We sell 80 kW three-phase UPS units, and customers want about ten minutes of support when the mains fails.
We need a floor-standing battery cabinet to stand beside the UPS.

1. It holds 36 of our contract lead-acid blocks in one string. Each is 12 V, 80 Ah, 21 kg and 260 x 169 x 216 mm high, with two M8 terminals 185 mm apart. The string is 432 V nominal, 518 V on boost charge, and gives 250 A for ten minutes.
2. It has a place 800 mm wide and 950 mm deep, under a cable tray 2,250 mm above the floor. There is a wall behind, a cabinet on each side and an aisle of 1,200 mm in front.
3. Mass with blocks: 1,150 kg at most.
4. Any block can be changed from the front, with a lift table. For this work the string must come apart into sections of 60 V DC or less, and the cabinet must not tip.
5. It disconnects itself on overcurrent, or when the UPS's 24 V signal is lost, and reports its state and temperature.
6. Cables come from above: two power cables and an earth, 14 to 21 mm thick with M10 lugs, and a signal cable of 8 to 13 mm.
7. It travels on a pallet truck (forks 85 mm high, 540 mm over both) or hangs from a four-leg sling, up to 45 degrees from upright.
8. It levels out 20 mm of floor error and bolts to our floor brackets: four M12 on 657 x 600 mm.
9. The room reaches 40 C. IP20. Hydrogen is vented to IEC 62485-2.
10. About 1,000 a year, mid-priced. Customers see the front and sides.
11. Our shop cuts, bends, welds and machines metal and assembles electrical equipment. We buy plating, painting, castings, mouldings, machined plastics, springs and catalogue parts.

## Design

**What the brief comes down to**

The blocks alone weigh 36 x 21 = 756 kg. I size feet and lifting for the full 1,150 kg: 2.8 kN on each of four feet, or 5.6 kN on each of two corners if only two sling legs pull. Boost charge puts 518 / 36 = 14.4 V on a block, so a section below 60 V has four blocks at most.

**Reaching the fourth row from the front**

1. *Pull-out trays, not fixed shelves.* At a pitch of 280 mm there are about 40 mm between a terminal and the ribs of the tray above. No spanner gets to a rear block through that. Each tray therefore runs out 750 mm on bought ball slides. The tray is 727 mm long, so every terminal comes clear of the frame.

2. *Five trays: four of eight blocks and one of four.* Two columns of four rows fill a tray.
   - Six trays of six would add one pitch: 1,998 + 280 = 2,278 mm over the cable glands, which is too high.
   - Four trays of nine would split into five and four, and five blocks reach 72 V.
   - With eight, a fuse in the middle leaves two halves of 4 x 14.4 = 57.6 V.

3. *Thin trays on ribs.* A tray is 1.5 mm galvanised sheet with a hat rib 20 mm deep under each row. A row weighs 412 N. Over 555 mm the rib alone sags 0.4 mm (5WL³/384EI, I about 9,900 mm⁴). A full tray is about 184 kg, on slides rated for 250 kg a pair.

4. *One tray out at a time.* The slides' interlock rods lock the others. A drawn tray moves the centre of mass forward by 184 x 750 / 1,030 = 134 mm, and about 200 mm remain to the front feet.

**Parting 432 V safely**

5. *Each tray plugs into a socket behind it.* Bolted cables would have to follow the tray or be undone live. The short pilot contacts part before the power contacts. They carry the 24 V of the breaker's undervoltage release, so a tray that starts to leave trips the breaker. The power contacts part at most 12 mm later; that the breaker is open by then has to be worked out from its opening time.

6. *A bought two-pole breaker, 250 A and 1,000 V DC*, with magnetic trip and auxiliary contact, covers short circuits, loss of signal and reporting. It trips at 1,250 A; smaller overloads are left to the 300 A tray fuses. A probe on its mounting plate reads temperature.

7. *Copper sizes.* Links of 25 x 4 mm carry 250 / 100 = 2.5 A/mm² between their ends. Cables of 95 mm² carry 2.6, and the output bars 250 / (24 x 5) = 2.1 at the neck. Links are tinned and epoxy coated, and every block terminal wears a boot.

**Keeping the arc away from the hydrogen**

8. *Breaker at the top front, under the cable entry.* The power cables drop straight from their glands to M10 studs. The breaker vents hot gas upward, through holes in the gland plate. IEC 62485-2 asks 28.8 x ∛(8 x 80 x 6) = 451 mm between a six-cell block and a source of ignition. The top tray therefore has only its two rear rows, whose valves are about 460 mm from the arc vents. A third row would be about 360 mm away. The pilot contacts, though, spark right behind the rear blocks. Their loop must be made intrinsically safe for hydrogen, with a sealed relay to switch the release; its current has to be worked out.

9. *A closed room for live parts.* Sheet cheeks, an insulating back screen and a clear front pane enclose breaker and bars. At the front, only the breaker's nose and toggle come through.

10. *Slots, no fan.* A fan would need power and upkeep. On boost, 216 cells need 0.05 x 216 x 8 x 80 / 1,000 = 6.9 m³/h, or 28 x 6.9 = 193 cm² of vent. The roof has 144 slots of 4.1 cm² = 590 cm², and the floor more. Slots 7 mm wide keep out a 12.5 mm ball.

**Carrying a tonne on bent sheet**

11. *A welded base, with riveted and bolted uprights.* A frame welded throughout would lose its zinc at every joint and need plating at full height. Here only the 60 mm high base is welded and plated. The uprights, 2 mm galvanised sheet, stand on its foot plates above the feet. The screwed panels brace the frame.

12. *Feet of 42CrMo4.* Pushed over concrete at a friction of 0.5, a foot sees 1.41 kN at 80 mm below its 15.7 mm neck: 113 N m / 380 mm³, plus 15 MPa of weight, is about 310 MPa. With the foot 25 mm out, the thread under the lock nut sees about 370 MPa. S235 would yield; this steel, quenched and tempered, does so at 650 MPa. If an uneven floor leaves two feet to carry all, the stresses double, and the thread's 740 MPa is too much. The cabinet must therefore be moved by pallet truck, not pushed.

13. *Lifting blocks inside the roof bearers.* Each takes an M20 eye bolt and is bolted through bearer and upright. Two diagonal legs at 45 degrees pull 1,150 / 2 / cos 45° = 813 kg each, against 860 kg for a DIN 580 M20.

14. *A door that stops before its hinges bind.* It opens 120 degrees, clear of the trays, onto a slotted stay. The stay slides in below the lowest tray.

**How the pieces are made**

- Uprights, headers, slide rails, breaker plate, floor and roof: turret punched, as they have many repeated holes or slots; bent where they have flanges.
- Trays, base rails, panels, door and brackets: laser cut, and bent where needed. Self-clinching nuts give thin sheet its threads.
- Shelf ribs: roll formed, at 20,000 a year.
- Links: stamped. Boots: injection moulded, with draft.
- Feet, foot seats, pins, knuckles and stay bushes: turned.
- Clear pane and back screen: routed from sheet.
- Side panels and door: DC01, powder coated, with masked earth points. Most other sheet is galvanised.
- Bought: blocks, breaker, fuses, slides, connectors, glands, swing handle, insulators, terminals and fasteners.

**Order of assembly**

1. Weld and plate the base; fit the floor plate, rivet on the uprights, screw in the feet.
2. Fit out the breaker plate on the bench and bolt it in; add headers, bearers and lifting blocks.
3. Fit slide rails, slides and sockets. Lay the main leads while all is dead, then close the guard.
4. Fit roof, gland plate, rear and side panels, which square the frame.
5. Load and link each tray on the bench, fuse last. With the base bolted down, push the trays in from the bottom up.
6. Hang the door; fit pins, stay and earth strap with it open.
7. Test polarity, insulation, bonding and tripping.

**Check against the brief**

1. 36 blocks, 432 V, 250 A: met by count and ratings. Ten minutes' run: to be tested.
2. Space: met. 707 x 852 x 1,998 mm over screws, handle and glands; 2,023 mm high with the feet 25 mm out. A drawn tray takes about 730 mm of the aisle.
3. Mass: met. My sum of the pieces is about 1,030 kg; to be weighed. Until then the specification says 1,150 kg, for which the lifting is sized: cranes are chosen by it, and a figure below the true mass could overload one.
4. Front access: met for reach. Only 1,200 - 730 = 470 mm of aisle remain before a drawn tray, so the lift table may have to stand beside it; its size must be asked. 60 V: **missed** until the fuse is out, as a drawn tray of eight can hold 115 V. The joint between its halves must run through the plug too, on two more power contacts, so that drawing the tray parts them. The wider plug, and two more cables over the blocks, must still be shown to fit. Tipping: met with the other trays loaded. **Missed for a cabinet without its other trays**, which tips under one full tray. It must be anchored, and blocks changed one tray at a time.
5. Disconnection and reporting: provided; trip to be tested. **Missed:** A blown tray fuse is not reported. Each needs a striker switch in the pilot loop, to trip the breaker and so show on its auxiliary contact. The switch must take the place of the bridge between the plug's pilot pins; the way for its wires has to be worked out.
6. Cable entries and M10 studs: met, with three glands for 14 to 21 mm and one for 8 to 13 mm.
7. Pallet truck: met, with at least 97 mm under the base and 610 mm between the feet. Sling: eye bolts within rating; the frame is to be proof loaded.
8. Levelling: met, 25 mm. Floor bolts: met, with four M12 weld nuts on 657 x 600 mm.
9. Vent area: met. Distance from sparks: missed at the pilot contacts. IP20 and temperature at 40 C: to be tested.
10. Price: not costed; it needs quotes for 1,000 a year.
11. Shop: met for cutting, bending, welding, machining and assembly, with plating, painting and mouldings bought. Roll forming is on neither list: unless the ribs may be bought, they must be bent.

Two weak spots remain. The blocks and the breaker's lower terminals stay live with the breaker off. A short within one half of a tray bypasses the fuse, so boots and coated links are the only defence there. Both dangers need warning labels, which the model lacks.

The model below still has the old plugs, pilot loop and fuses. All three hold up its release.

design.py (build123d, millimetres) builds the pieces and their assembly, and ends with product, the parts list, where each made piece names the folder of its shop programs. Its other words: bodies: what moves as one, the first standing still; joins: how the copies of a body hold; joints: a tree, each at 0 in the pose drawn; after: joints that move first; holds_by: the pair that keeps a setting, or hand, or load; stops: copies that meet at the end of a range; loops: pins that close a linkage; order: each copy with the way it comes from, and how far; show: about six seconds of the product at work; comes_out: pulls right out; along: threaded on before the wire is fixed; yearly: how many are made in a year; spec: the ratings, loads, sizes and flows of such a product; turn: leaves its place by turning; tools: tool points with their payload; harnesses: wires and cables with their ends, holds and runs, cut to length; tolerances: datums, sizes and fits that matter, by piece. Part 1 of 4:

FILE: design.py
"""Battery cabinet for a three-phase UPS: 36 lead-acid blocks on five fused pull-out trays, in one string of 432 V behind a 250 A breaker.

The rear panel faces -y. The door faces +y, with its hinges at +x. The origin is on the floor, under the middle of the frame.
"""

import math

from build123d import *


X, Y, Z = Vector(1, 0, 0), Vector(0, 1, 0), Vector(0, 0, 1)
UP = (Align.CENTER, Align.CENTER, Align.MIN)
DOWN = (Align.CENTER, Align.CENTER, Align.MAX)
BOTH = (-1, 1)

# ---------------------------------------------------------------- sizes

CLEAR = {4: 4.5, 5: 5.5, 6: 6.6, 8: 9, 10: 11}  # clearance holes, ISO 273 medium
PITCH = {4: 0.7, 5: 0.8, 6: 1, 8: 1.25, 10: 1.5, 12: 1.75, 18: 1.5, 20: 1.5, 32: 1.5}  # feet and glands have fine threads
CLINCH_HOLE, CLINCH_SHANK = {4: 5.4, 5: 6.4, 6: 8.7}, 0.9  # self-clinching nuts
CLINCH_BODY = {4: (7.9, 2), 5: (8.7, 2), 6: (11, 4)}  # diameter, height
PANEL_HOLE = 8  # for M6, with play for the frame's tolerance
EDGE_BREAK = 0.5
RELIEF = 0.5  # from a bend to the end of the flange next to it
TIE_BAR, TIE_SLOT = 5, (7, 3)  # a cable tie goes round the bar between two slots

# Cabinet
WIDTH, DEPTH, HEIGHT = 700, 830, 1970
SKIN = 1.5
DOOR_DEPTH, DOOR_GAP, DOOR_R = 21, 4, 2
SKIN_Z = 103  # lower edge of door and panels
MID_Z = 1033  # middle of the screw rows, the hinges and the handle
BODY_X, BODY_Y = WIDTH / 2, (DEPTH - DOOR_DEPTH - DOOR_GAP) / 2
RETURN_PLAY = 1  # between the frame and each return of a side panel
FRAME_X, FRAME_Y, FRAME_TOP = BODY_X - SKIN, BODY_Y - SKIN - RETURN_PLAY, HEIGHT - SKIN
DOOR_Y = DEPTH - BODY_Y

# Rear and side panels
REAR_W, REAR_TOP, REAR_Y = 682, 1968, -FRAME_Y - SKIN
SIDE_RETURN = 8
SCREW_INSET, RIVET_INSET = 18.5, 19.5  # from the frame's corner
SCREW_X, SCREW_Y = FRAME_X - SCREW_INSET, FRAME_Y - SCREW_INSET
SCREW_ROWS = [432 * k for k in range(-2, 3)]  # about MID_Z
SCREW_Z = [MID_Z + z for z in SCREW_ROWS]
EDGE_SCREW_X, EDGE_SCREW_RISE = (-250, 0, 250), 913
RIVET_Z, RIVET_HOLE, RIVET_WINDOW = 127, 6.7, 16

# Base and feet
BASE_Z, BASE_W = 100, 40
BASE_H, BASE_T = 60, 2.5
BASE_TOP = BASE_Z + BASE_H
BASE_DRAIN = 10  # lets the plating bath run out
ANCHOR_Y, ANCHOR_THREAD, ANCHOR_HOLE, WELD_NUT = 300, 12, 14.8, (19, 10)  # DIN 929 nuts for the bolts of pallet and floor brackets
POST, POST_WALL, POST_R = 40, 3, 5
FOOT_PLATE, FOOT_PLATE_T, FOOT_PLATE_CUT = 78, 3, 30
FOOT_D, FOOT_H, FOOT_EDGE = 45, 77.5, 2.5
FOOT_HOLE, FOOT_HOLE_Z = 9, 26
FOOT_THREAD, FOOT_TOP, FOOT_LEAD = 18, 142, 2
FOOT_NECK, FOOT_NECK_R = 15.7, 2.5  # round-bottomed thread relief
FOOT_INSET = FOOT_D / 2 - SKIN  # from the frame's corner
LOCK_NUT_AF, LOCK_NUT_H = 27, 17.6  # ISO 8674 M18 x 1.5
SEAT_D, SEAT_H, SEAT_HOLE, SEAT_SPIGOT, SEAT_SPIGOT_L = 28, 20, 24, 23.7, FOOT_PLATE_T  # the lock nut bears on the spigot
FOOT_TRAVEL, LEVEL_TRAVEL = FOOT_TOP - FOOT_H, 25  # the stem screws right out; the first part serves for levelling
LEVEL_TURN = 360 * LEVEL_TRAVEL / PITCH[FOOT_THREAD]
SLOT_L, SLOT_W, SLOT_PITCH, SLOT_ROW_PITCH = 60, 7, 14, 80  # vents, IP20
SLOT_FIELD_X, SLOTS_ACROSS = 135, 18
FLOOR_X, FLOOR_Y, FLOOR_SLOT_ROWS = 320, 393, 6
FLOOR_SCREW_X, FLOOR_SCREW_Y = 200, 378
FLOOR_SCREWS = [(sx * FLOOR_SCREW_X, sy * FLOOR_SCREW_Y) for sx in BOTH for sy in BOTH]
TIE_SLOT_X, TIE_SLOT_Y = (-270, -168, -114, 35, 114, 270), 320

# Frame
UPRIGHT, UPRIGHT_T, UPRIGHT_R, UPRIGHT_LIP, UPRIGHT_STEP, UPRIGHT_REACH = 50, 2, 3, 30, 26, 85
POST_END = UPRIGHT_T + POST  # from the frame's corner to where the base rails begin
POST_RIVET = RIVET_INSET - UPRIGHT_T - POST / 2
POST_HOLES = [((POST_RIVET, -POST / 2, RIVET_Z - BASE_Z), Y), ((-POST / 2, POST_RIVET, RIVET_Z - BASE_Z), X)]
OPENING_X, MOUNT_X = FRAME_X - UPRIGHT, FRAME_X - UPRIGHT_STEP
BOLT_Y = 333
BEARER_L, BEARER_H, BEARER_W, BEARER_LIP, BEARER_T = 696, 55, 55, 20, 2.5
BEARER_BOLT_Z = [-BEARER_H / 2 + s * 12 for s in BOTH]
HEADER_H, HEADER_W, HEADER_LIP, HEADER_T = 70, 34, 20, 2
LIP_HOLE_INSET, HEADER_SCREW_Z = 19, (-20, -48)
LIFT_L, LIFT_T, LIFT_H, LIFT_END, LIFT_PLAY = 50, 30, 48, 15, 2  # a block in each end of a bearer takes an eye bolt
EYE_THREAD, EYE_PITCH, EYE_DEPTH, EYE_CORE = 20, 2.5, 30, (17.5, LIFT_H)  # DIN 580 M20, for slings within 45 degrees of upright
LIFT_PITCH = PITCH | {EYE_THREAD: EYE_PITCH}
EYE_X, EYE_Y, EYE_HOLE, EYE_PLUG_D, EYE_PLUG_L = MOUNT_X - BEARER_T - LIFT_T / 2, 311, 22, 28, 10
EYE_AT = [(sx * EYE_X, sy * EYE_Y) for sx in BOTH for sy in BOTH]

# Battery blocks
BLOCK_L, BLOCK_W, BLOCK_H, BLOCK_KG = 260, 169, 216, 21  # sold to +-2
ROW_GAP, COLUMN_GAP = 15, 28  # fingers reach the inner grips between the columns
LID_H, LID_RIM, POLE_D, POLE_H, POLE_DEPTH = 25, 0.5, 20, 5, 15
POLE_X, POLE_Y = 92.5, 47  # plus is at +x
LID_TOP, CELLS, CELL_PITCH, VALVE_D, VALVE_Y = BLOCK_H - POLE_H, 6, 42, 16, -20
COLUMN_X, ROW_PITCH = (BLOCK_L + COLUMN_GAP) / 2, BLOCK_W + ROW_GAP
LINK_W, LINK_T, LINK_END, LINK_CORNER, LINK_HOLE = 25, 4, 11, 5, 8.4  # lug M8
LINK_PLAY = 2  # each hole is a slot, so that a link doesn't strain the poles
LONG_LINK, SHORT_LINK = ROW_PITCH + 2 * POLE_Y, ROW_PITCH - 2 * POLE_Y
FUSE_SPAN, FUSE_BODY, FUSE_DROP = 2 * (COLUMN_X - POLE_X), (50, 45, 28), 4  # the body reaches so far below its tags
LUG_L, LUG_NECK, LUG_D, LUG_CRIMP, LUG_BORE = 46, 20, 18, 17.8, 13.5  # lug M8 for 95 mm2
SLEEVE_WALL, SLEEVE_LAP, SLEEVE_BORE = 1, 3, 16.2  # the sleeve laps onto the cable's own
BOOT_R, BOOT_SKIRT, BOOT_WALL, BOOT_EDGE, BOOT_DRAFT = 17, 4, 2, 3, 3
LINK_BOOT, LUG_BOOT = dict(height=16, reach=8), dict(height=23, reach=31)
BOOT_GRIP, BOOT_GRIP_Z = 14, 8  # grips the corners of the bolt's head

# Slides, and the rails that carry them between the uprights
SHELF_PITCH = 280
SHELF_Z = [205 + SHELF_PITCH * k for k in range(5)]  # undersides of the trays
SLIDE_L, SLIDE_D, SLIDE_T, SLIDE_FRONT, SLIDE_RISE = 750, 19.1, 2.5, FRAME_Y - 2, 42  # it travels its own length
SLIDE_H, MIDDLE_H, INNER_H, MIDDLE_WEB, BALL_D, BALL_X = 76, 60, 44, 6.5, 6, 12.5
SLIDE_SCREW_Y, SLIDE_ACCESS = (-325, 25, 315, 360), 16
SLIDE_STOP, SLIDE_STOP_Z, SLIDE_STOP_H = 10, (9, 17), 3.5  # tabs at the front of the outer and middle members
RELEASE_L, RELEASE_T, RELEASE_GRIP = 60, 1, 2.5  # a leaf on the inner member meets the middle one's tab
SLIDE_STOP_Y = SLIDE_FRONT - SLIDE_STOP - SLIDE_L / 2
INTERLOCK_Y, INTERLOCK_W, INTERLOCK_T, INTERLOCK_GRIP = 290, 12, 3, 10
SLIDE_RAIL_L, SLIDE_RAIL_H, SLIDE_RAIL_LIP, SLIDE_RAIL_T = 788, 120, 18, 2
SLIDE_RAIL_SCREW_AT, SLIDE_RAIL_PLAY = [(sy * (FRAME_Y - LIP_HOLE_INSET), sz * 46) for sy in BOTH for sz in BOTH], 2
SLIDE_X, SLIDE_Z = OPENING_X - SLIDE_RAIL_T, [z + SLIDE_RISE for z in SHELF_Z]
LEAD_RAIL_Z = 1600  # one more rail, at -x, takes the leads forward

# Trays
SHELF_ROWS = (4, 4, 4, 4, 2)  # from the rear: so the top blocks' valves stay over 451 from the breaker's arc vents (IEC 62485-2)
TRAY_X, TRAY_WALL, TRAY_T = SLIDE_X - SLIDE_D, 70, 1.5
SPACER_L, SPACER_W, SPACER_H = 200, 12, 15
GUIDE_L, GUIDE_W, GUIDE_H, GUIDE_T = 700, 25, 15, 1.5  # walls, guide and spacers leave each block 263 x 172
TRAY_L = 4 * ROW_PITCH - SPACER_W + 2 * TRAY_T
TRAY_REAR, BAY_Y = FRAME_Y - TRAY_L, FRAME_Y - TRAY_L / 2
ROW_Y = [BAY_Y + ROW_PITCH * (k - 1.5) for k in range(4)]
GAP_Y = [y + ROW_PITCH / 2 for y in ROW_Y[:-1]]
RIB_L, RIB_W, RIB_H, RIB_BRIM = 548, 36, 20, 16
LINER_L, LINER_W, LINER_T, LINER_R = 720, 260, 3, 3
BLOCK_Z = TRAY_T + LINER_T  # above the tray's underside
RETAINER_L, RETAINER_H, RETAINER_T, RETAINER_RISE, RETAINER_SCREW_X = 642, 40, 3, 15, 313
GRIP_W, GRIP_D = 130, 24

# A bar presses each pair of blocks onto the liner, with about 200 N on each lid
CLAMP_L, CLAMP_W, CLAMP_T, CLAMP_SCREW_L, WASHER_T = 120, 25, 10, 240, 1.6
CLAMP_PAD_D, CLAMP_PAD_H, CLAMP_PAD_Y, CLAMP_SQUEEZE = 20, 8, 40, 1
CLAMP_Z = BLOCK_Z + LID_TOP + CLAMP_PAD_H - CLAMP_SQUEEZE

# Each tray plugs into a socket behind it, and leaves the string as it is drawn out
CONNECTOR_W, CONNECTOR_H, CONNECTOR_D, CONNECTOR_GAP = 116, 52, 28, 1
EAR_L, EAR_T, EAR_HOLE_X, STUD_L = 160, 4, 70, 16
CONTACT_X, CONTACT_D, CONTACT_L, SHROUD_D, SHROUD_WALL, SHROUD_LEAD = 25, 10, 22, 22, 2, 1.5  # minus is at +x
PILOT_X, PILOT_D, PILOT_L = -48, 10, 8  # the short pilot contacts part first, and trip the breaker
ENTRY_Z, ENTRY_D, PILOT_ENTRY_D, ENTRY_DEPTH = 14, 18, 4, 8
SOCKET_RAIL_Y, SOCKET_RAIL_H, SOCKET_RAIL_LIP, SOCKET_RAIL_T = TRAY_REAR - 2 * CONNECTOR_D - CONNECTOR_GAP, 76, 12, 2
SOCKET_RAIL_REACH, SOCKET_RAIL_SCREW_AT = 31, [(SOCKET_RAIL_Y + 22, s * 20) for s in BOTH]

# Breaker plate and what it carries
PLATE_Y, PLATE_Z, PLATE_H, PLATE_T, PLATE_LIP, PLATE_BOLT_RISE = 271, 1800, 220, 2, 15, 80
SCREEN_T = 2
BREAKER_X, BREAKER_Y, BREAKER_Z = -125, PLATE_Y + SCREEN_T, 1778
BREAKER_W, BREAKER_H, BREAKER_D, BREAKER_POLE, BREAKER_GRIP = 105, 161, 86, 35, 24
BREAKER_HOLES = [(sx * BREAKER_POLE / 2, sy * 55) for sx in BOTH for sy in BOTH]
WELL_D, WELL_WALL = 9, 3  # keeps each earthed fixing screw from the terminals beside it
PAD_RISE, PAD_TOP, PAD_T, POCKET_W, POCKET_FROM = 71, 30, 10, 27, 58
BREAKER_PADS = [(sx * BREAKER_POLE, sy * PAD_RISE) for sx in BOTH for sy in BOTH]
NOSE_W, NOSE_H, NOSE_D = 50, 64, 95
BARRIER_H, BARRIER_T, BARRIER_BEAD = 100, 2, 5  # between the poles, above the breaker
SHIELD_FROM, SHIELD_TO, SHIELD_WALL, SHIELD_MOUTH = 48, 110, 2, 22  # below the breaker's middle
SHIELD_SEAM = PAD_TOP + LUG_D / 2  # base and cover meet on the cables' axes
BARB_L, BARB_H, BARB_Z, COVER_BARB_Z = 6, 0.8, (10, 30), 42
TOGGLE_PIVOT, TOGGLE_L, TOGGLE_W, TOGGLE_T, TOGGLE_HUB, TOGGLE_THROW = 65, 48, 17, 9, 14, 30
BAR_W, BAR_NECK, BAR_T, BAR_RISE = 30, 24, 5, 30
BAR_POST_X, BAR_STUD_X, BAR_END = 27, 57, 15  # from the pole; stud M10
BAR_STUD, BAR_STUD_L, BAR_STUD_KNURL, BAR_STUD_HEAD = 10, 30, 10.1, (15.8, 2.3)  # head: diameter, height
BAR_STUD_HOLE = ([(BAR_STUD_X, BAR_RISE, BAR_T / 2)], -Z, BAR_STUD, BAR_T)
BAR_Y, BAR_Z = BREAKER_Y + PAD_TOP, BREAKER_Z + PAD_RISE + BAR_RISE
INSULATOR_D, INSULATOR_THREAD = 30, 10.5
CHEEK_X, CHEEK_Z, CHEEK_D, CHEEK_H, CHEEK_FLANGE, CHEEK_SCREW, CHEEK_SCREW_RISE = 135, 1828, 93, 264, 27, 15, 78
CHEEK_SILL = 78  # reaches in to the terminal shield
GROMMET_D, GROMMET_HOLE, GROMMET_BORE, GROMMET_Y, TIE_DROP = 15.5, 12, 8, 45, 45
AUX_PITCH = 5
GUARD_W, GUARD_H, GUARD_T, GUARD_TOP, GUARD_R = 262, 270, 3, CHEEK_Z + CHEEK_H / 2 - PLATE_Z, 6
GUARD_TILT = 10  # swung out so far, it clears the toggle and slides down from behind the header
GUARD_WINDOW = (NOSE_W + 3, NOSE_H + 3, 4)
GUARD_HOLES = [(sx * (CHEEK_X - CHEEK_SCREW), sy * CHEEK_SCREW_RISE) for sx in BOTH for sy in BOTH]
EARTH_X, EARTH_Z, EARTH_L, EARTH_W, EARTH_T = 225, 1865, 120, BAR_W, BAR_T
EARTH_STUD_X, EARTH_STUD_ROOM, EARTH_SCREW_X = (-18, 18), 18, (-48, 48)  # a stud for the incoming conductor, and one for the frame's lead
RAIL_X, RAIL_L, RAIL_H, RAIL_SCREW_X = 100, 100, 7.5, 37.5  # DIN rail 35 x 7.5
TERMINAL_W, TERMINAL_H, TERMINAL_SINK, TERMINAL_MOUTH, STOP_W = 5.2, 47.7, 5.5, 23, 9.5
TERMINAL_X = [RAIL_X + TERMINAL_W * (k - 3) for k in range(7)]
TERMINAL_Y = PLATE_Y + RAIL_H - TERMINAL_SINK
PILOT_GROMMET_X, PILOT_GROMMET_Z = RAIL_X + TERMINAL_W / 2, 1860
PROBE_D, PROBE_L, PROBE_X, SIGNAL_CLIP_X, SIGNAL_Z = 6, 30, 200, 58, 1722
INSULATOR_X = [BREAKER_X + s * (BREAKER_POLE + BAR_POST_X) for s in BOTH]
SCREEN_TOP = PLATE_Z + GUARD_TOP - BREAKER_Z
SCREEN_HOLES = BREAKER_HOLES + [(x - BREAKER_X, BAR_Z - BREAKER_Z) for x in INSULATOR_X]
CHEEK_SCREW_AT = [(BREAKER_X + sx * (CHEEK_X + CHEEK_SCREW), PLATE_Z + sz * CHEEK_SCREW_RISE) for sx in BOTH for sz in BOTH]
EARTH_SCREW_AT = [(EARTH_X + x, EARTH_Z) for x in EARTH_SCREW_X]
RAIL_SCREW_AT = [(RAIL_X + s * RAIL_SCREW_X, PLATE_Z) for s in BOTH]
PLATE_NUT_AT = {5: [(BREAKER_X + x, BREAKER_Z + z) for x, z in BREAKER_HOLES] + RAIL_SCREW_AT, 6: CHEEK_SCREW_AT + EARTH_SCREW_AT}

# Levels on the uprights
BEARER_BOLTS_Z = [FRAME_TOP + z for z in BEARER_BOLT_Z]
PLATE_BOLT_Z = [PLATE_Z + s * PLATE_BOLT_RISE for s in BOTH]  # the earth lead's bolt is between them

# Cable clips: bore, width, thickness, from the cable to the screw, screw
LEAD_CLIP = dict(d=16, w=12, t=1.4, reach=16, m=5)
SIGNAL_CLIP = dict(d=6, w=10, t=1.2, reach=11, m=4)
MINUS_LEAD_X, PILOT_RETURN_X = -200, -115  # up the socket rails
MINUS_RISE, PILOT_RISE, PLUS_RISE = -15, 5, 25  # along the lead rail, about its middle
MINUS_CLIP_Y, PLUS_CLIP_Y, PILOT_TIE_Y = (-270, -40, 190), (-270, -80, 110), [140 * k - 290 for k in range(4)]
PILOT_TIE_X, PILOT_TIE_Z = [105 * k - 250 for k in range(4)], 1775  # along the back of the breaker plate

# Roof
ROOF_X, ROOF_Y, ROOF_SLOT_ROWS, ROOF_SLOT_Y = 348, 397, 2, (-250, -10)
ROOF_RIB_L, ROOF_RIB_Y = 520, (-130, 215)  # between the vents, and behind the cable entry; gas passes round their ends
ROOF_EDGE_SCREW_AT = [(x, sy * SCREW_Y) for x in EDGE_SCREW_X[::2] for sy in BOTH]
ROOF_SCREW_X, ROOF_SCREW_Y = 284, 280
ROOF_SIDE_SCREW_AT = [(sx * ROOF_SCREW_X, sy * ROOF_SCREW_Y) for sx in BOTH for sy in BOTH]
GLAND_Y, GLAND_PLATE_L, GLAND_PLATE_W, GLAND_WINDOW_W, GLAND_WINDOW_R = 309, 536, 110, 64, 12
GLAND_WINDOW_X = [(-245, -5), (75, 245)]  # one over the guard, one for earth and signals
GLAND_SCREW_AT = [(x, s * 44) for x in (-255, 0, 255) for s in BOTH]
POWER_GLAND = dict(m=32, af=34, height=26, entry=8, bore=21)
SIGNAL_GLAND = dict(m=20, af=22, height=21, entry=6, bore=13)
POWER_GLAND_NUT, SIGNAL_GLAND_NUT = (POWER_GLAND["m"], 36, 4), (SIGNAL_GLAND["m"], 24, 3)
GLAND_PLAY = 0.3  # gland hole M32, gland hole M20
ARC_VENT_D, ARC_VENT_PITCH, ARC_VENTS = 4, 8, (14, 6)  # let the arc's gas out through the roof
OUTPUT_X = [BREAKER_X + s * (BREAKER_POLE + BAR_STUD_X) for s in BOTH]
GLAND_STAGGER = BAR_Y + BAR_T + LUG_D / 2 - GLAND_Y  # each cable drops straight to its lug or terminal
POWER_GLAND_AT = [(x, GLAND_STAGGER) for x in OUTPUT_X] + [(EARTH_X + EARTH_STUD_X[0], -GLAND_STAGGER)]

# Door, handle and hinges
HANDLE_X, HANDLE_L, HANDLE_W, HANDLE_H = -307, 172, 34, 15
HANDLE_SPAN = HANDLE_L - HANDLE_W  # from the spindle down to the key
SPINDLE_Z = MID_Z + HANDLE_SPAN / 2
HOUSING_H, POCKET_FLOOR, LEVER_W, LEVER_L, LEVER_T, LEVER_FORK = 9, 7, 26, 122, 7.6, 12
LEVER_PIVOT = HANDLE_H - LEVER_T / 2
PLUG_D, PLAY = 15, 0.2
HANDLE_BOSS, HANDLE_BOSS_L, HANDLE_SCREW_DROP, SPINDLE_D = 22, 12, (30, 108), 12
CAM_L, CAM_W, CAM_T, CAM_SQUARE = 23, 18, 4, 8
CAM_RAMP, CAM_RAMP_ANGLE = 2.5, 20  # draws the door onto its buffers
KEEPER_W, KEEPER_SPAN, KEEPER_L, KEEPER_T, KEEPER_SCREW_RISE = 16, 50, 100, 2.5, 40
HINGE_RISE, HINGE_NOTCH = 740, 104
HINGE_L, HINGE_T, HINGE_EYE, HINGE_BORE, HINGE_SCREW_RISE = 100, 4, 6.2, 6.2, 29
HINGE_INNER, HINGE_OUTER, HINGE_TAPER, DOOR_STUB = -26, 2.5, 20, 7.5
HINGE_BUSH_D, HINGE_BUSH_L, HINGE_BUSH_FLANGE, HINGE_BUSH_T = 8, 10, 12, 1  # the lower flanges carry the door
HINGE_BUSH_PRESS, HINGE_BUSH_PLAY, HINGE_LIFT = 0.04, 0.06, 1
KNUCKLE_D, KNUCKLE_BORE, KNUCKLE_L = 14, 7, HINGE_L - 2 * (HINGE_T + HINGE_BUSH_T) - HINGE_LIFT
PIN_D, PIN_L, PIN_LEAD = 6, 108, 0.8
PIN_GROOVE, PIN_GROOVE_W, PIN_GRIP, E_CLIP_T = 4, 0.75, 100.5, 0.7
HINGE_X, HINGE_Y = BODY_X - SKIN - KNUCKLE_D / 2, DOOR_Y - SKIN - KNUCKLE_D / 2
HINGE_Z = [MID_Z + s * HINGE_RISE for s in BOTH]
HINGE_SCREW_Z = [z + s * HINGE_SCREW_RISE for z in HINGE_Z for s in BOTH]
KEEPER_SCREW_Z = [SPINDLE_Z + s * KEEPER_SCREW_RISE for s in BOTH]
DOOR_RETURN = 18  # top and bottom fold in again, and make a frame with the stiffeners
STIFFENER_X = (-200, 286)  # the second backs the edge that is notched for the hinges
STIFFENER_W, STIFFENER_H, STIFFENER_BRIM, STIFFENER_R = 40, 18.5, 18, 3
STIFFENER_L, STIFFENER_Y = HEIGHT - SKIN_Z - 2 * (DOOR_RETURN + RELIEF), DOOR_Y - SKIN - STIFFENER_H
BUFFER_D, BUFFER_H, BUFFER_RISE = 16, 9, 895  # 1.5 higher than their gap, so that the latch is preloaded
DOOR_STUD_Z, RING_T = 1660, 1  # on a stiffener, where its nut can't dimple the door's face
DOOR_STUD, DOOR_STUD_L, DOOR_STUD_FLANGE, DOOR_STUD_NECK = 8, 16, (9, 1), (7.2, 2)  # flange and neck: diameter, height
TIE_BASE, TIE_BASE_T, TIE_BASE_H, TIE_BASE_DROP, EARTH_STRAP_D = 19, 1.5, 4.5, 60, 5.4  # hold the strap below its studs
DOOR_SWING, HINGE_SWING, LEVER_SWING, HANDLE_TURN = 120, 125, 35, 90

# A slotted stay stops the door before its hinges bind, and slides in under the lowest shelf
STAY_W, STAY_T, STAY_SLOT = 22, 4, 10.4
STAY_BRACKET_D, STAY_BRACKET_H, STAY_BRACKET_T, STAY_BRACKET_GAP, STAY_REACH = 22, 30, 3, 2, 13
STAY_BRACKET_X, STAY_BRACKET_W = sum(STIFFENER_X) / 2, STIFFENER_X[1] - STIFFENER_X[0] - STIFFENER_W - 2 * (STIFFENER_BRIM + STAY_BRACKET_GAP)
BUSH_D, BUSH_H, BUSH_BORE, BUSH_FLANGE, BUSH_FLANGE_T = 10, 6.5, 6.2, 16, 2
STAY_POST, STAY_EYE = Vector(100, FLOOR_SCREW_Y, BASE_TOP + SKIN), Vector(120, DOOR_Y - SKIN - STAY_REACH, BASE_TOP + SKIN)
STAY_NUT_HOLE = ([(STAY_EYE.X - STAY_BRACKET_X, -STAY_REACH, 0)], -Z, CLINCH_HOLE[6], STAY_BRACKET_T)
STAY_SHUT = STAY_POST - STAY_EYE
STAY_OPEN = STAY_POST - (Pos(HINGE_X, HINGE_Y) * Rot(0, 0, -DOOR_SWING) * Pos(STAY_EYE - (HINGE_X, HINGE_Y))).position

# Fasteners: across flats, height, flange
FLANGE_BOLT_M8, FLANGE_NUT = (13, 8.1, 18), {6: (10, 6, 14.2), 8: (13, 8, 17.9)}
PAN_HEAD = {4: (8, 3.1), 5: (9.5, 3.7), 6: (12, 4.6)}  # ISO 7045: diameter, height
CAP_HEAD = {5: (8.5, 4), 6: (10, 5)}  # ISO 4762: diameter, key
M10_AF, M10_NUT_H, CONE_WASHER_T = 16, 8.4, 2.5
STAR_D, STAR_BORE, STAR_T, STAR_TEETH = 18, 10.5, 1, 16
BONDING_SHANK, TERMINAL_SHANK = 12.8, 16.4  # under their captive washers

# ---------------------------------------------------------------- tapped holes
# Rows of (mouths, way in, thread, length), in the piece's coordinates. Sheet takes clinch nuts instead.

SEAT_TAPS = [([(0, 0, SEAT_H)], -Z, FOOT_THREAD, SEAT_H + SEAT_SPIGOT_L)]
LIFT_TAPS = [([(0, 0, 0)], -Z, EYE_THREAD, EYE_DEPTH), ([(LIFT_T / 2, BOLT_Y - EYE_Y, z) for z in BEARER_BOLT_Z], -X, 8, LIFT_T)]
BLOCK_TAPS = [([(s * POLE_X, POLE_Y, BLOCK_H) for s in BOTH], -Z, 8, POLE_DEPTH)]
PAD_TAPS = [([(x, y, PAD_TOP) for x, y in BREAKER_PADS], -Z, 8, PAD_T)]
INSULATOR_TAPS = [([(0, 0, PAD_TOP)], -Z, 6, INSULATOR_THREAD), ([(0, 0, 0)], Z, 6, INSULATOR_THREAD)]
SPINDLE_TAPS = [([(0, 0, PLAY - HANDLE_BOSS_L - CAM_T)], Z, 6, 14)]
HANDLE_TAPS = [([(0, -drop, 0) for drop in HANDLE_SCREW_DROP], Z, 5, POCKET_FLOOR)]  # brass inserts


# ---------------------------------------------------------------- features


def facing(points, way):
    """A place at each point, with its z along way."""
    return [Plane(point, z_dir=way).location for point in points]


def holes(mouths, way, d, depth):
    """Holes in the part that is being built."""
    with Locations(*facing(mouths, way)):
        Cylinder(d / 2, depth, align=UP, mode=Mode.SUBTRACT)


def tapped(taps):
    """Tapped holes in the part that is being built."""
    for mouths, way, m, length in taps:
        holes(mouths, way, m, length)


def slab(xs, ys, zs, mode=Mode.ADD):
    """A box between two values on each axis, in the part that is being built."""
    with Locations(tuple(sum(pair) / 2 for pair in (xs, ys, zs))):
        Box(*(abs(b - a) for a, b in (xs, ys, zs)), mode=mode)


def folded(points, t, r=None):
    """The section of a sheet bent square, inside radius r or else t: one face runs through the points, and the metal lies to its left."""
    r = r or t
    near = [Vector(point) for point in points]
    left = [Z.cross(b - a).normalized() * t for a, b in zip(near, near[1:])]
    far = [point + a + b for point, a, b in zip(near, [Vector(), *left], [*left, Vector()])]
    with BuildSketch() as section:
        Polygon(*near, *reversed(far), align=None)
        for p, q, a, b in zip(near[1:], far[1:], left, left[1:]):
            outer, inner = (p, q) if a.cross(b).Z > 0 else (q, p)
            fillet(section.vertices().sort_by_distance(inner)[0], r)
            fillet(section.vertices().sort_by_distance(outer)[0], r + t)
    return section.sketch


def hat(width, height, brim, t, r=None):
    """A hat section, with its crown on y = 0 and its brims up to y = height."""
    half, under = width / 2, height - t
    return folded([(-half - brim, under), (-half, under), (-half, 0), (half, 0), (half, under), (half + brim, under)], t, r)


def pan(across, along, t, r=None):
    """A sheet on z = 0 with four flanges and relieved corners, from its sections in x, z and in y, z."""
    inset = (r or t) + t + RELIEF
    (x0, x1), (y0, y1) = [(min(points)[0] + inset, max(points)[0] - inset) for points in (across, along)]
    with BuildPart() as sheet:
        extrude(Plane.XZ.offset(-y0) * folded(across, t, r), y1 - y0, dir=Y)
        extrude(Plane.YZ.offset(x0) * folded(along, t, r), x1 - x0, dir=X)
    return sheet.part


def cross_plate(half, height, reach, lip, t):
    """A plate across the cabinet, with its front face on y = 0. Its ends turn forward, and its lips back, away from the cables."""
    edge = height / 2 - t
    sheet = pan([(-half, reach + t), (-half, 0), (half, 0), (half, reach + t)], [(-edge, -lip), (-edge, 0), (edge, 0), (edge, -lip)], t)
    with BuildPart() as plate:
        with Locations((0, -t, 0)):
            add(sheet, rotation=(-90, 0, 0))
    return plate.part


def tie_slots():
    """The two slots for a cable tie; the cable runs along y."""
    with BuildSketch() as slots:
        with GridLocations(TIE_BAR + TIE_SLOT[1], 0, 2, 1):
            SlotOverall(*TIE_SLOT, rotation=90)
    return slots.sketch


def vents(y, rows):
    """Two fields of vent slots in the sketch that is being built."""
    with Locations(*[(s * SLOT_FIELD_X, y) for s in BOTH]):
        with GridLocations(SLOT_PITCH, SLOT_ROW_PITCH, SLOTS_ACROSS, rows):
            SlotOverall(SLOT_L, SLOT_W, rotation=90, mode=Mode.SUBTRACT)


def hexagon(af, height, z=0):
    """A hexagon head or nut with its upper corners taken off."""
    with BuildPart() as head:
        with BuildSketch(Plane.XY.offset(z)):
            RegularPolygon(af / 2, 6, major_radius=False)
        extrude(amount=height)
        with Locations((0, 0, z)):
            Cone(0.475 * af + math.sqrt(3) * height, 0.475 * af, height, align=UP, mode=Mode.INTERSECT)
    return head.part


# ---------------------------------------------------------------- base and feet


def base_channel():
    return folded([(BASE_W, BASE_H), (0, BASE_H), (0, 0), (BASE_W, 0)], BASE_T)


def make_base_end_rail():
    with BuildPart() as rail:
        extrude(Plane.YZ * base_channel(), FRAME_X - POST_END, both=True)
        holes([(x, 0, MID_Z - EDGE_SCREW_RISE - BASE_Z) for x in EDGE_SCREW_X], Y, CLINCH_HOLE[6], BASE_T)
        holes([(x, FRAME_Y - FLOOR_SCREW_Y, BASE_H) for x in (-FLOOR_SCREW_X, -STAY_POST.X, FLOOR_SCREW_X)], -Z, CLINCH_HOLE[6], BASE_T)
    return rail.part


def make_base_side_rail():
    with BuildPart() as rail:
        extrude(Plane.XZ * base_channel(), FRAME_Y - POST_END, both=True)
        holes([(BASE_W / 2, 0, 0)], Z, BASE_DRAIN, BASE_T)
        holes([(BASE_W / 2, s * ANCHOR_Y, 0) for s in BOTH], Z, ANCHOR_HOLE, BASE_T)
    return rail.part


def make_corner_post():
    with BuildPart() as post:
        with BuildSketch():
            RectangleRounded(POST, POST, POST_R)
            RectangleRounded(POST - 2 * POST_WALL, POST - 2 * POST_WALL, POST_R - POST_WALL, mode=Mode.SUBTRACT)
        extrude(amount=BASE_H)
        for mouth, way in POST_HOLES:
            holes([mouth], way, RIVET_HOLE, POST_WALL)
    return post.part


def make_foot_plate():
    with BuildPart() as plate:
        with BuildSketch() as outline:
            with Locations((-FOOT_INSET, -FOOT_INSET)):
                Rectangle(FOOT_PLATE, FOOT_PLATE, align=Align.MIN)
            chamfer(outline.vertices().sort_by_distance((0, 0, 0))[-1], FOOT_PLATE_CUT)
            fillet(outline.vertices(), 2)
            Circle(SEAT_HOLE / 2, mode=Mode.SUBTRACT)
        extrude(amount=-FOOT_PLATE_T)
    return plate.part


def make_foot_seat():
    with BuildPart() as seat:
        Cylinder(SEAT_D / 2, SEAT_H, align=UP)
        Cylinder(SEAT_SPIGOT / 2, SEAT_SPIGOT_L, align=DOWN)
        rims = seat.edges().filter_by(GeomType.CIRCLE).sort_by(Axis.Z)
        chamfer([rims[0], rims[-1]], EDGE_BREAK)
        tapped(SEAT_TAPS)
    return seat.part


def make_foot():
    cove = Vector(FOOT_NECK / 2 + FOOT_NECK_R, FOOT_H + FOOT_NECK_R)
    run_out = (FOOT_THREAD / 2, cove.Y + math.sqrt(FOOT_NECK_R ** 2 - (cove.X - FOOT_THREAD / 2) ** 2))
    with BuildPart() as foot:
        with BuildSketch(Plane.XZ) as half:
            with BuildLine():
                Polyline(run_out, (FOOT_THREAD / 2, FOOT_TOP), (0, FOOT_TOP), (0, 0), (FOOT_D / 2, 0), (FOOT_D / 2, FOOT_H), (cove.X, FOOT_H))
                TangentArc((cove.X, FOOT_H), run_out, tangent=(-1, 0))
            make_face()
            fillet(half.vertices().group_by(Axis.X)[-1], FOOT_EDGE)
        revolve(axis=Axis.Z)
        chamfer(foot.edges().sort_by(Axis.Z)[-1], FOOT_LEAD)
        holes([(0, -FOOT_D / 2, FOOT_HOLE_Z)], Y, FOOT_HOLE, FOOT_D)  # for the levelling bar
    return foot.part


def make_floor_plate():
    with BuildPart() as plate:
        with BuildSketch():
            Rectangle(2 * FLOOR_X, 2 * FLOOR_Y)
            with GridLocations(2 * FRAME_X, 2 * FRAME_Y, 2, 2):  # clears the uprights
                RectangleRounded(2 * (UPRIGHT + 2), 2 * (UPRIGHT_LIP + 2), 2, mode=Mode.SUBTRACT)
            vents(-SLOT_ROW_PITCH / 2, FLOOR_SLOT_ROWS)
            with Locations(*[(x, TIE_SLOT_Y) for x in TIE_SLOT_X]):
                SlotOverall(SLOT_L, SLOT_W, rotation=90, mode=Mode.SUBTRACT)
            with Locations(*FLOOR_SCREWS, (STAY_POST.X, STAY_POST.Y)):
                Circle(PANEL_HOLE / 2, mode=Mode.SUBTRACT)
        extrude(amount=SKIN)
    return plate.part


# ---------------------------------------------------------------- frame


def make_left_upright():
    """The origin is the foot of the outer corner. Every upright takes a panel, hinges or the keeper."""
    web = UPRIGHT_STEP - UPRIGHT_T
    lip_levels = [level + z for level in [*SLIDE_Z, LEAD_RAIL_Z] for y, z in SLIDE_RAIL_SCREW_AT if y > 0] + [FRAME_TOP + z for z in HEADER_SCREW_Z]
    section = folded([(web, UPRIGHT_REACH), (web, UPRIGHT), (0, UPRIGHT), (0, 0), (UPRIGHT, 0), (UPRIGHT, UPRIGHT_LIP)], UPRIGHT_T, UPRIGHT_R)
    with BuildPart() as upright:
        extrude(section, FRAME_TOP - BASE_Z, dir=Z)
        past, whole, low = (POST_END - 1, UPRIGHT_REACH), (0, UPRIGHT_REACH), (0, BASE_H + 1)
        slab(past, whole, low, Mode.SUBTRACT)  # clears the base rails
        slab(whole, past, low, Mode.SUBTRACT)
        holes([(RIVET_INSET, 0, RIVET_Z - BASE_Z)], Y, RIVET_HOLE, UPRIGHT_T)
        holes([(0, RIVET_INSET, RIVET_Z - BASE_Z)], X, RIVET_HOLE, UPRIGHT_T)
        holes([(web, FRAME_Y - BOLT_Y, z - BASE_Z) for z in [*PLATE_BOLT_Z, PLATE_Z, *BEARER_BOLTS_Z]], X, CLEAR[8], UPRIGHT_T)
        holes([(SCREW_INSET, 0, z - BASE_Z) for z in SCREW_Z + HINGE_SCREW_Z + KEEPER_SCREW_Z], Y, CLINCH_HOLE[6], UPRIGHT_T)
        holes([(0, SCREW_INSET, z - BASE_Z) for z in SCREW_Z], X, CLINCH_HOLE[6], UPRIGHT_T)
        holes([(FRAME_X - RETAINER_SCREW_X, 0, z + RETAINER_RISE - BASE_Z) for z in SHELF_Z], Y, CLINCH_HOLE[6], UPRIGHT_T)
        holes([(UPRIGHT, LIP_HOLE_INSET, z - BASE_Z) for z in lip_levels], -X, CLINCH_HOLE[6], UPRIGHT_T)
        holes([(UPRIGHT, LIP_HOLE_INSET, DOOR_STUD_Z - BASE_Z)], -X, 6, UPRIGHT_T)
    return upright.part


def make_right_upright():
    with BuildPart() as upright:
        mirror(make_left_upright(), about=Plane.YZ)
    return upright.part


def make_bearer():
    with BuildPart() as bearer:
        extrude(Plane.XZ * folded([(BEARER_W, 0), (0, 0), (0, -BEARER_H), (BEARER_LIP, -BEARER_H)], BEARER_T), BEARER_L / 2, both=True)
        for s in BOTH:  # the lifting blocks reach up to the roof
            slab((0, BEARER_W), (s * (EYE_Y - LIFT_END - LIFT_PLAY), s * BEARER_L / 2), (-2 * BEARER_T - RELIEF, 0), Mode.SUBTRACT)
        holes([(0, s * BOLT_Y, z) for s in BOTH for z in BEARER_BOLT_Z], X, CLEAR[8], BEARER_T)
        holes([(MOUNT_X - ROOF_SCREW_X, s * ROOF_SCREW_Y, 0) for s in BOTH], -Z, CLINCH_HOLE[6], BEARER_T)
    return bearer.part


def make_lifting_block():
    """The origin is the mouth of the eye bolt's thread. The bearer's two bolts hold it inside the web, where a sling's pull twists the upright least."""
    with BuildPart() as block:
        slab((-LIFT_T / 2, LIFT_T / 2), (-LIFT_END, LIFT_L - LIFT_END), (-LIFT_H, 0))
        holes([(0, 0, 0)], -Z, *EYE_CORE)
        tapped(LIFT_TAPS)
    return block.part


def make_slide_rail():
    """The origin is the middle of the face that takes the slide. Turned over, it serves the other side."""
    t, top, slots = SLIDE_RAIL_T, SLIDE_RAIL_H / 2, tie_slots()
    tongue = top - 2 * t - RELIEF
    clips = [(0, y, MINUS_RISE - LEAD_CLIP["reach"]) for y in MINUS_CLIP_Y] + [(0, y, PLUS_RISE + LEAD_CLIP["reach"]) for y in PLUS_CLIP_Y]
    with BuildPart() as rail:
        extrude(Plane.XZ * folded([(-SLIDE_RAIL_LIP, -top), (0, -top), (0, top), (-SLIDE_RAIL_LIP, top)], t), FRAME_Y - UPRIGHT_LIP - 2, both=True)
        slab((-t, 0), (-SLIDE_RAIL_L / 2, SLIDE_RAIL_L / 2), (-tongue, tongue))
        with BuildSketch(Plane.YZ):
            with Locations(*SLIDE_RAIL_SCREW_AT):
                SlotCenterToCenter(SLIDE_RAIL_PLAY, CLEAR[6])
            with Locations(*[(y, PILOT_RISE) for y in PILOT_TIE_Y]):
                add(slots, rotation=90)
        extrude(amount=-t, mode=Mode.SUBTRACT)
        holes([(0, y, 0) for y in SLIDE_SCREW_Y] + [(0, y, z) for y, z in SOCKET_RAIL_SCREW_AT], -X, CLINCH_HOLE[6], t)
        holes(clips, -X, CLINCH_HOLE[5], t)
    return rail.part


def make_socket_rail():
    sheet, slots = cross_plate(SLIDE_X, SOCKET_RAIL_H, SOCKET_RAIL_REACH, SOCKET_RAIL_LIP, SOCKET_RAIL_T), tie_slots()
    with BuildPart() as rail:
        add(sheet)
        holes([(-SLIDE_X, y - SOCKET_RAIL_Y, z) for y, z in SOCKET_RAIL_SCREW_AT], X, CLEAR[6], 2 * SLIDE_X)
        holes([(s * EAR_HOLE_X, 0, 0) for s in BOTH], -Y, CLINCH_HOLE[6], SOCKET_RAIL_T)
        holes([(MINUS_LEAD_X + LEAD_CLIP["reach"], 0, 0)], -Y, CLINCH_HOLE[5], SOCKET_RAIL_T)
        with BuildSketch(Plane.XZ):
            with Locations((PILOT_RETURN_X, 0)):
                add(slots)
        extrude(amount=SOCKET_RAIL_T, mode=Mode.SUBTRACT)
    return rail.part


def make_header():
    across = [(-OPENING_X, UPRIGHT_LIP), (-OPENING_X, 0), (OPENING_X, 0), (OPENING_X, UPRIGHT_LIP)]
    along = [(-HEADER_H, HEADER_LIP), (-HEADER_H, 0), (0, 0), (0, HEADER_W)]
    with BuildPart() as header:
        add(pan(across, along, HEADER_T), rotation=(90, 0, 0))
        holes([(-OPENING_X, -LIP_HOLE_INSET, z) for z in HEADER_SCREW_Z], X, CLEAR[6], 2 * OPENING_X)
        holes([(x, 0, MID_Z + EDGE_SCREW_RISE - FRAME_TOP) for x in EDGE_SCREW_X], -Y, CLINCH_HOLE[6], HEADER_T)
        holes([(x, SCREW_Y - FRAME_Y, 0) for x in EDGE_SCREW_X[::2]], -Z, CLINCH_HOLE[6], HEADER_T)
    return header.part


# ---------------------------------------------------------------- panels and roof


def make_rear_panel():
    with BuildPart() as panel:
        with BuildSketch(Plane.XZ):
            with Locations((0, SKIN_Z - MID_Z)):
                RectangleRounded(REAR_W, REAR_TOP - SKIN_Z, 1, align=(Align.CENTER, Align.MIN))
            with Locations(*[(s * SCREW_X, z) for s in BOTH for z in SCREW_ROWS], *[(x, s * EDGE_SCREW_RISE) for x in EDGE_SCREW_X for s in BOTH]):
                Circle(PANEL_HOLE / 2, mode=Mode.SUBTRACT)
            with Locations(*[(s * (FRAME_X - RIVET_INSET), RIVET_Z - MID_Z) for s in BOTH]):
                Circle(RIVET_WINDOW / 2, mode=Mode.SUBTRACT)
        extrude(amount=SKIN)
    return panel.part


def make_side_panel():
    """Fits either side, so both flanges are notched for the hinges."""
    section = folded([(SIDE_RETURN, BODY_Y), (0, BODY_Y), (0, -BODY_Y), (SIDE_RETURN, -BODY_Y)], SKIN)
    with BuildPart() as panel:
        extrude(Plane.XY.offset(SKIN_Z - MID_Z) * section, HEIGHT - SKIN_Z, dir=Z)
        with Locations(*[(0, sy * BODY_Y, sz * HINGE_RISE) for sy in BOTH for sz in BOTH]):
            Box(2 * SIDE_RETURN, 2 * (2 * SKIN + RELIEF), HINGE_NOTCH, mode=Mode.SUBTRACT)
        tips = panel.edges().filter_by(Axis.Y).group_by(Axis.X)[-1].group_by(Axis.Z)
        chamfer(tips[0] + tips[2] + tips[4], 4)  # a lead-in at the lower end of each length of flange
        holes([(0, s * SCREW_Y, z) for s in BOTH for z in SCREW_ROWS], X, PANEL_HOLE, SKIN)
        holes([(0, s * (FRAME_Y - RIVET_INSET), RIVET_Z - MID_Z) for s in BOTH], X, RIVET_WINDOW, SKIN)
    return panel.part


def make_roof():
    with BuildPart() as roof:
        with BuildSketch():
            RectangleRounded(2 * ROOF_X, 2 * ROOF_Y, 2)
            for y in ROOF_SLOT_Y:
                vents(y, ROOF_SLOT_ROWS)
            for first, last in GLAND_WINDOW_X:
                with Locations(((first + last) / 2, GLAND_Y)):
                    RectangleRounded(last - first, GLAND_WINDOW_W, GLAND_WINDOW_R, mode=Mode.SUBTRACT)
            with Locations(*ROOF_EDGE_SCREW_AT, *ROOF_SIDE_SCREW_AT):
                Circle(PANEL_HOLE / 2, mode=Mode.SUBTRACT)
            with Locations(*EYE_AT):
                Circle(EYE_HOLE / 2, mode=Mode.SUBTRACT)
            with Locations(*[(x, GLAND_Y + y) for x, y in GLAND_SCREW_AT]):
                Circle(CLINCH_HOLE[6] / 2, mode=Mode.SUBTRACT)
        extrude(amount=SKIN)
    return roof.part


def make_roof_rib():
    with BuildPart() as rib:
        extrude(Plane.YZ * hat(RIB_W, RIB_H, RIB_BRIM, SKIN), ROOF_RIB_L / 2, both=True)
    return rib.part


def make_gland_plate():
    with BuildPart() as plate:
        with BuildSketch():
            RectangleRounded(GLAND_PLATE_L, GLAND_PLATE_W, 5)
            with Locations((BREAKER_X, 0)), GridLocations(ARC_VENT_PITCH, ARC_VENT_PITCH, *ARC_VENTS):
                Circle(ARC_VENT_D / 2, mode=Mode.SUBTRACT)
        extrude(amount=SKIN)
        holes([(x, y, 0) for x, y in GLAND_SCREW_AT], Z, PANEL_HOLE, SKIN)
        holes([(x, y, 0) for x, y in POWER_GLAND_AT], Z, POWER_GLAND["m"] + GLAND_PLAY, SKIN)
        holes([(RAIL_X, -GLAND_STAGGER, 0)], Z, SIGNAL_GLAND["m"] + GLAND_PLAY, SKIN)
    return plate.part


# ---------------------------------------------------------------- door


def make_door():
    """The origin is on the outer face, at the height of the handle."""
    low, high = SKIN_Z - MID_Z, HEIGHT - MID_Z
    across = [(-BODY_X, DOOR_DEPTH), (-BODY_X, 0), (BODY_X, 0), (BODY_X, DOOR_DEPTH)]
    along = [(low + DOOR_RETURN, DOOR_DEPTH), (low, DOOR_DEPTH), (low, 0), (high, 0), (high, DOOR_DEPTH), (high - DOOR_RETURN, DOOR_DEPTH)]
    with BuildPart() as door:
        add(pan(across, along, SKIN, DOOR_R), rotation=(90, 0, 0))
        bend, short = DOOR_R + SKIN + RELIEF, FRAME_X - RELIEF
        for s in BOTH:  # the flanges run on to close the corners
            slab((s * FRAME_X, s * BODY_X), (-DOOR_DEPTH, -bend), (low, high))
        for z in (low, high - SKIN):
            slab((-short, short), (bend - DOOR_DEPTH, -bend), (z, z + SKIN))
        for s in BOTH:  # notches for the hinges
            slab((FRAME_X, BODY_X), (-DOOR_DEPTH, -DOOR_STUB), (s * HINGE_RISE - HINGE_NOTCH / 2, s * HINGE_RISE + HINGE_NOTCH / 2), Mode.SUBTRACT)
        holes([(HANDLE_X, 0, s * HANDLE_SPAN / 2) for s in BOTH], -Y, HANDLE_BOSS + 0.5, SKIN)
        holes([(HANDLE_X, 0, HANDLE_SPAN / 2 - drop) for drop in HANDLE_SCREW_DROP], -Y, CLEAR[5], SKIN)
    return door.part


def make_door_stiffener():
    with BuildPart() as stiffener:
        extrude(hat(STIFFENER_W, STIFFENER_H, STIFFENER_BRIM, SKIN, STIFFENER_R), STIFFENER_L / 2, both=True)
    return stiffener.part


def make_hinge_knuckle():
    """A length of tube, with a seat for a bush in each end."""
    with BuildPart() as knuckle:
        Cylinder(KNUCKLE_D / 2, KNUCKLE_L, align=UP)
        Hole(KNUCKLE_BORE / 2)
        for z, way in ((0, Z), (KNUCKLE_L, -Z)):
            holes([(0, 0, z)], way, HINGE_BUSH_D, HINGE_BUSH_L)
        rims = knuckle.edges().filter_by(GeomType.CIRCLE).group_by(Axis.Z)
        chamfer(rims[0] + rims[-1], EDGE_BREAK)
    return knuckle.part

def make_hinge_bracket():
    """The origin is on the hinge's axis. The door's edge swings into the throat under each eye."""
    back = FRAME_Y - HINGE_Y
    stop = Vector(BODY_X - HINGE_X, DOOR_Y - DOOR_STUB - HINGE_Y).rotate(Axis.Z, -HINGE_SWING).X
    section = folded([(HINGE_EYE, HINGE_L / 2), (back, HINGE_L / 2), (back, -HINGE_L / 2), (HINGE_EYE, -HINGE_L / 2)], HINGE_T)
    brow = Vector(0, HINGE_EYE).rotate(Axis.Z, HINGE_TAPER)
    heel = brow.Y - (brow.X - HINGE_INNER) * math.tan(math.radians(HINGE_TAPER))
    tongue = HINGE_L / 2 - 2 * (HINGE_T + RELIEF)
    with BuildPart() as bracket:
        extrude(Plane.YZ.offset(HINGE_INNER) * section, HINGE_EYE - HINGE_INNER, dir=X)
        with BuildSketch() as ear:
            Polygon((HINGE_INNER, back), (stop, back), (stop, 0), brow, (HINGE_INNER, heel), align=None)
            fillet(ear.vertices().sort_by_distance((HINGE_INNER, heel, 0))[0], HINGE_T / 2)
            Circle(HINGE_EYE)
            Circle(HINGE_BORE / 2, mode=Mode.SUBTRACT)
        extrude(amount=HINGE_L, both=True, mode=Mode.INTERSECT)
        slab((stop, HINGE_OUTER), (back, back + HINGE_T), (-tongue, tongue))  # widens the back under the screws
        holes([(SCREW_X - HINGE_X, back, s * HINGE_SCREW_RISE) for s in BOTH], Y, PANEL_HOLE, HINGE_T)
    return bracket.part


def make_hinge_pin():
    with BuildPart() as pin:
        Cylinder(PIN_D / 2, PIN_L)
        chamfer(pin.edges().filter_by(GeomType.CIRCLE), PIN_LEAD)
        with BuildSketch(*[Plane.XY.offset(s * (PIN_GRIP + PIN_GROOVE_W) / 2) for s in BOTH]):  # grooves for DIN 6799 4
            Circle(PIN_D)
            Circle(PIN_GROOVE / 2, mode=Mode.SUBTRACT)
        extrude(amount=PIN_GROOVE_W / 2, both=True, mode=Mode.SUBTRACT)
    return pin.part


def make_door_stay():
    """The origin is the eye on the door. The far end of the slot is the stop."""
    first, last = STAY_SHUT.length - BUSH_D, STAY_OPEN.length + BUSH_D / 2
    with BuildPart() as stay:
        with BuildSketch():
            with Locations((last / 2, 0)):
                SlotCenterToCenter(last, STAY_W)
            Circle(STAY_SLOT / 2, mode=Mode.SUBTRACT)
            with Locations(((first + last) / 2, 0)):
                SlotOverall(last - first, STAY_SLOT, mode=Mode.SUBTRACT)
        extrude(amount=STAY_T)
    return stay.part


def make_stay_bracket():
    """Reaches from one stiffener to the other, and takes the stay's pull to both."""
    with BuildPart() as bracket:
        extrude(Plane.YZ * folded([(0, -STAY_BRACKET_H), (0, 0), (-STAY_BRACKET_D, 0)], STAY_BRACKET_T), STAY_BRACKET_W / 2, both=True)
        fillet(bracket.edges().filter_by(Axis.Z).group_by(Axis.Y)[0], 5)
        holes(*STAY_NUT_HOLE)
    return bracket.part


def make_stay_bush():
    """Screwed down tight on its whole end face; the stay runs between its flange and the screw's head."""
    with BuildPart() as bush:
        Cylinder(BUSH_FLANGE / 2, BUSH_FLANGE_T, align=UP)
        Cylinder(BUSH_D / 2, BUSH_H, align=UP)
        holes([(0, 0, 0)], Z, BUSH_BORE, BUSH_H)
    return bush.part


def make_keeper():
    under, end, leg = DOOR_Y - HANDLE_BOSS_L - FRAME_Y, KEEPER_L / 2, KEEPER_SPAN / 2
    with BuildPart() as keeper:
        extrude(Plane.YZ * folded([(0, end), (0, leg), (under, leg), (under, -leg), (0, -leg), (0, -end)], KEEPER_T), KEEPER_W / 2, both=True)
        holes([(0, 0, s * KEEPER_SCREW_RISE) for s in BOTH], Y, PANEL_HOLE, KEEPER_T)
    return keeper.part


def make_handle_housing():
    """The swing handle's pieces have their origin on the door's face, at the spindle; z points out and y up."""
    with BuildPart() as housing:
        with BuildSketch():
            with Locations((0, -HANDLE_SPAN / 2)):
                SlotOverall(HANDLE_L, HANDLE_W, rotation=90)
        extrude(amount=HOUSING_H)
        fillet(housing.edges().group_by(Axis.Z)[-1], 2)
        with BuildSketch(Plane.XY.offset(POCKET_FLOOR)):  # the folded lever lies in a pocket and can't turn
            Circle(LEVER_W / 2 + 1)
            Rectangle(LEVER_W + 1, LEVER_L + 1, align=(Align.CENTER, Align.MAX))
        extrude(amount=HOUSING_H, mode=Mode.SUBTRACT)
        with Locations((0, -HANDLE_SPAN)):
            Cylinder(LEVER_W / 2, HANDLE_H, align=UP)
        fillet(housing.edges().group_by(Axis.Z)[-1], 2)
        with Locations((0, 0), (0, -HANDLE_SPAN)):
            Cylinder(HANDLE_BOSS / 2, HANDLE_BOSS_L, align=DOWN)
        holes([(0, 0, HANDLE_H)], -Z, SPINDLE_D + PLAY, HANDLE_H + HANDLE_BOSS_L)
        holes([(0, -HANDLE_SPAN, HANDLE_H)], -Z, SPINDLE_D + PLAY, HANDLE_H + HANDLE_BOSS_L)
        holes([(0, -HANDLE_SPAN, HANDLE_H)], -Z, PLUG_D + PLAY, 2)
        tapped(HANDLE_TAPS)
    return housing.part
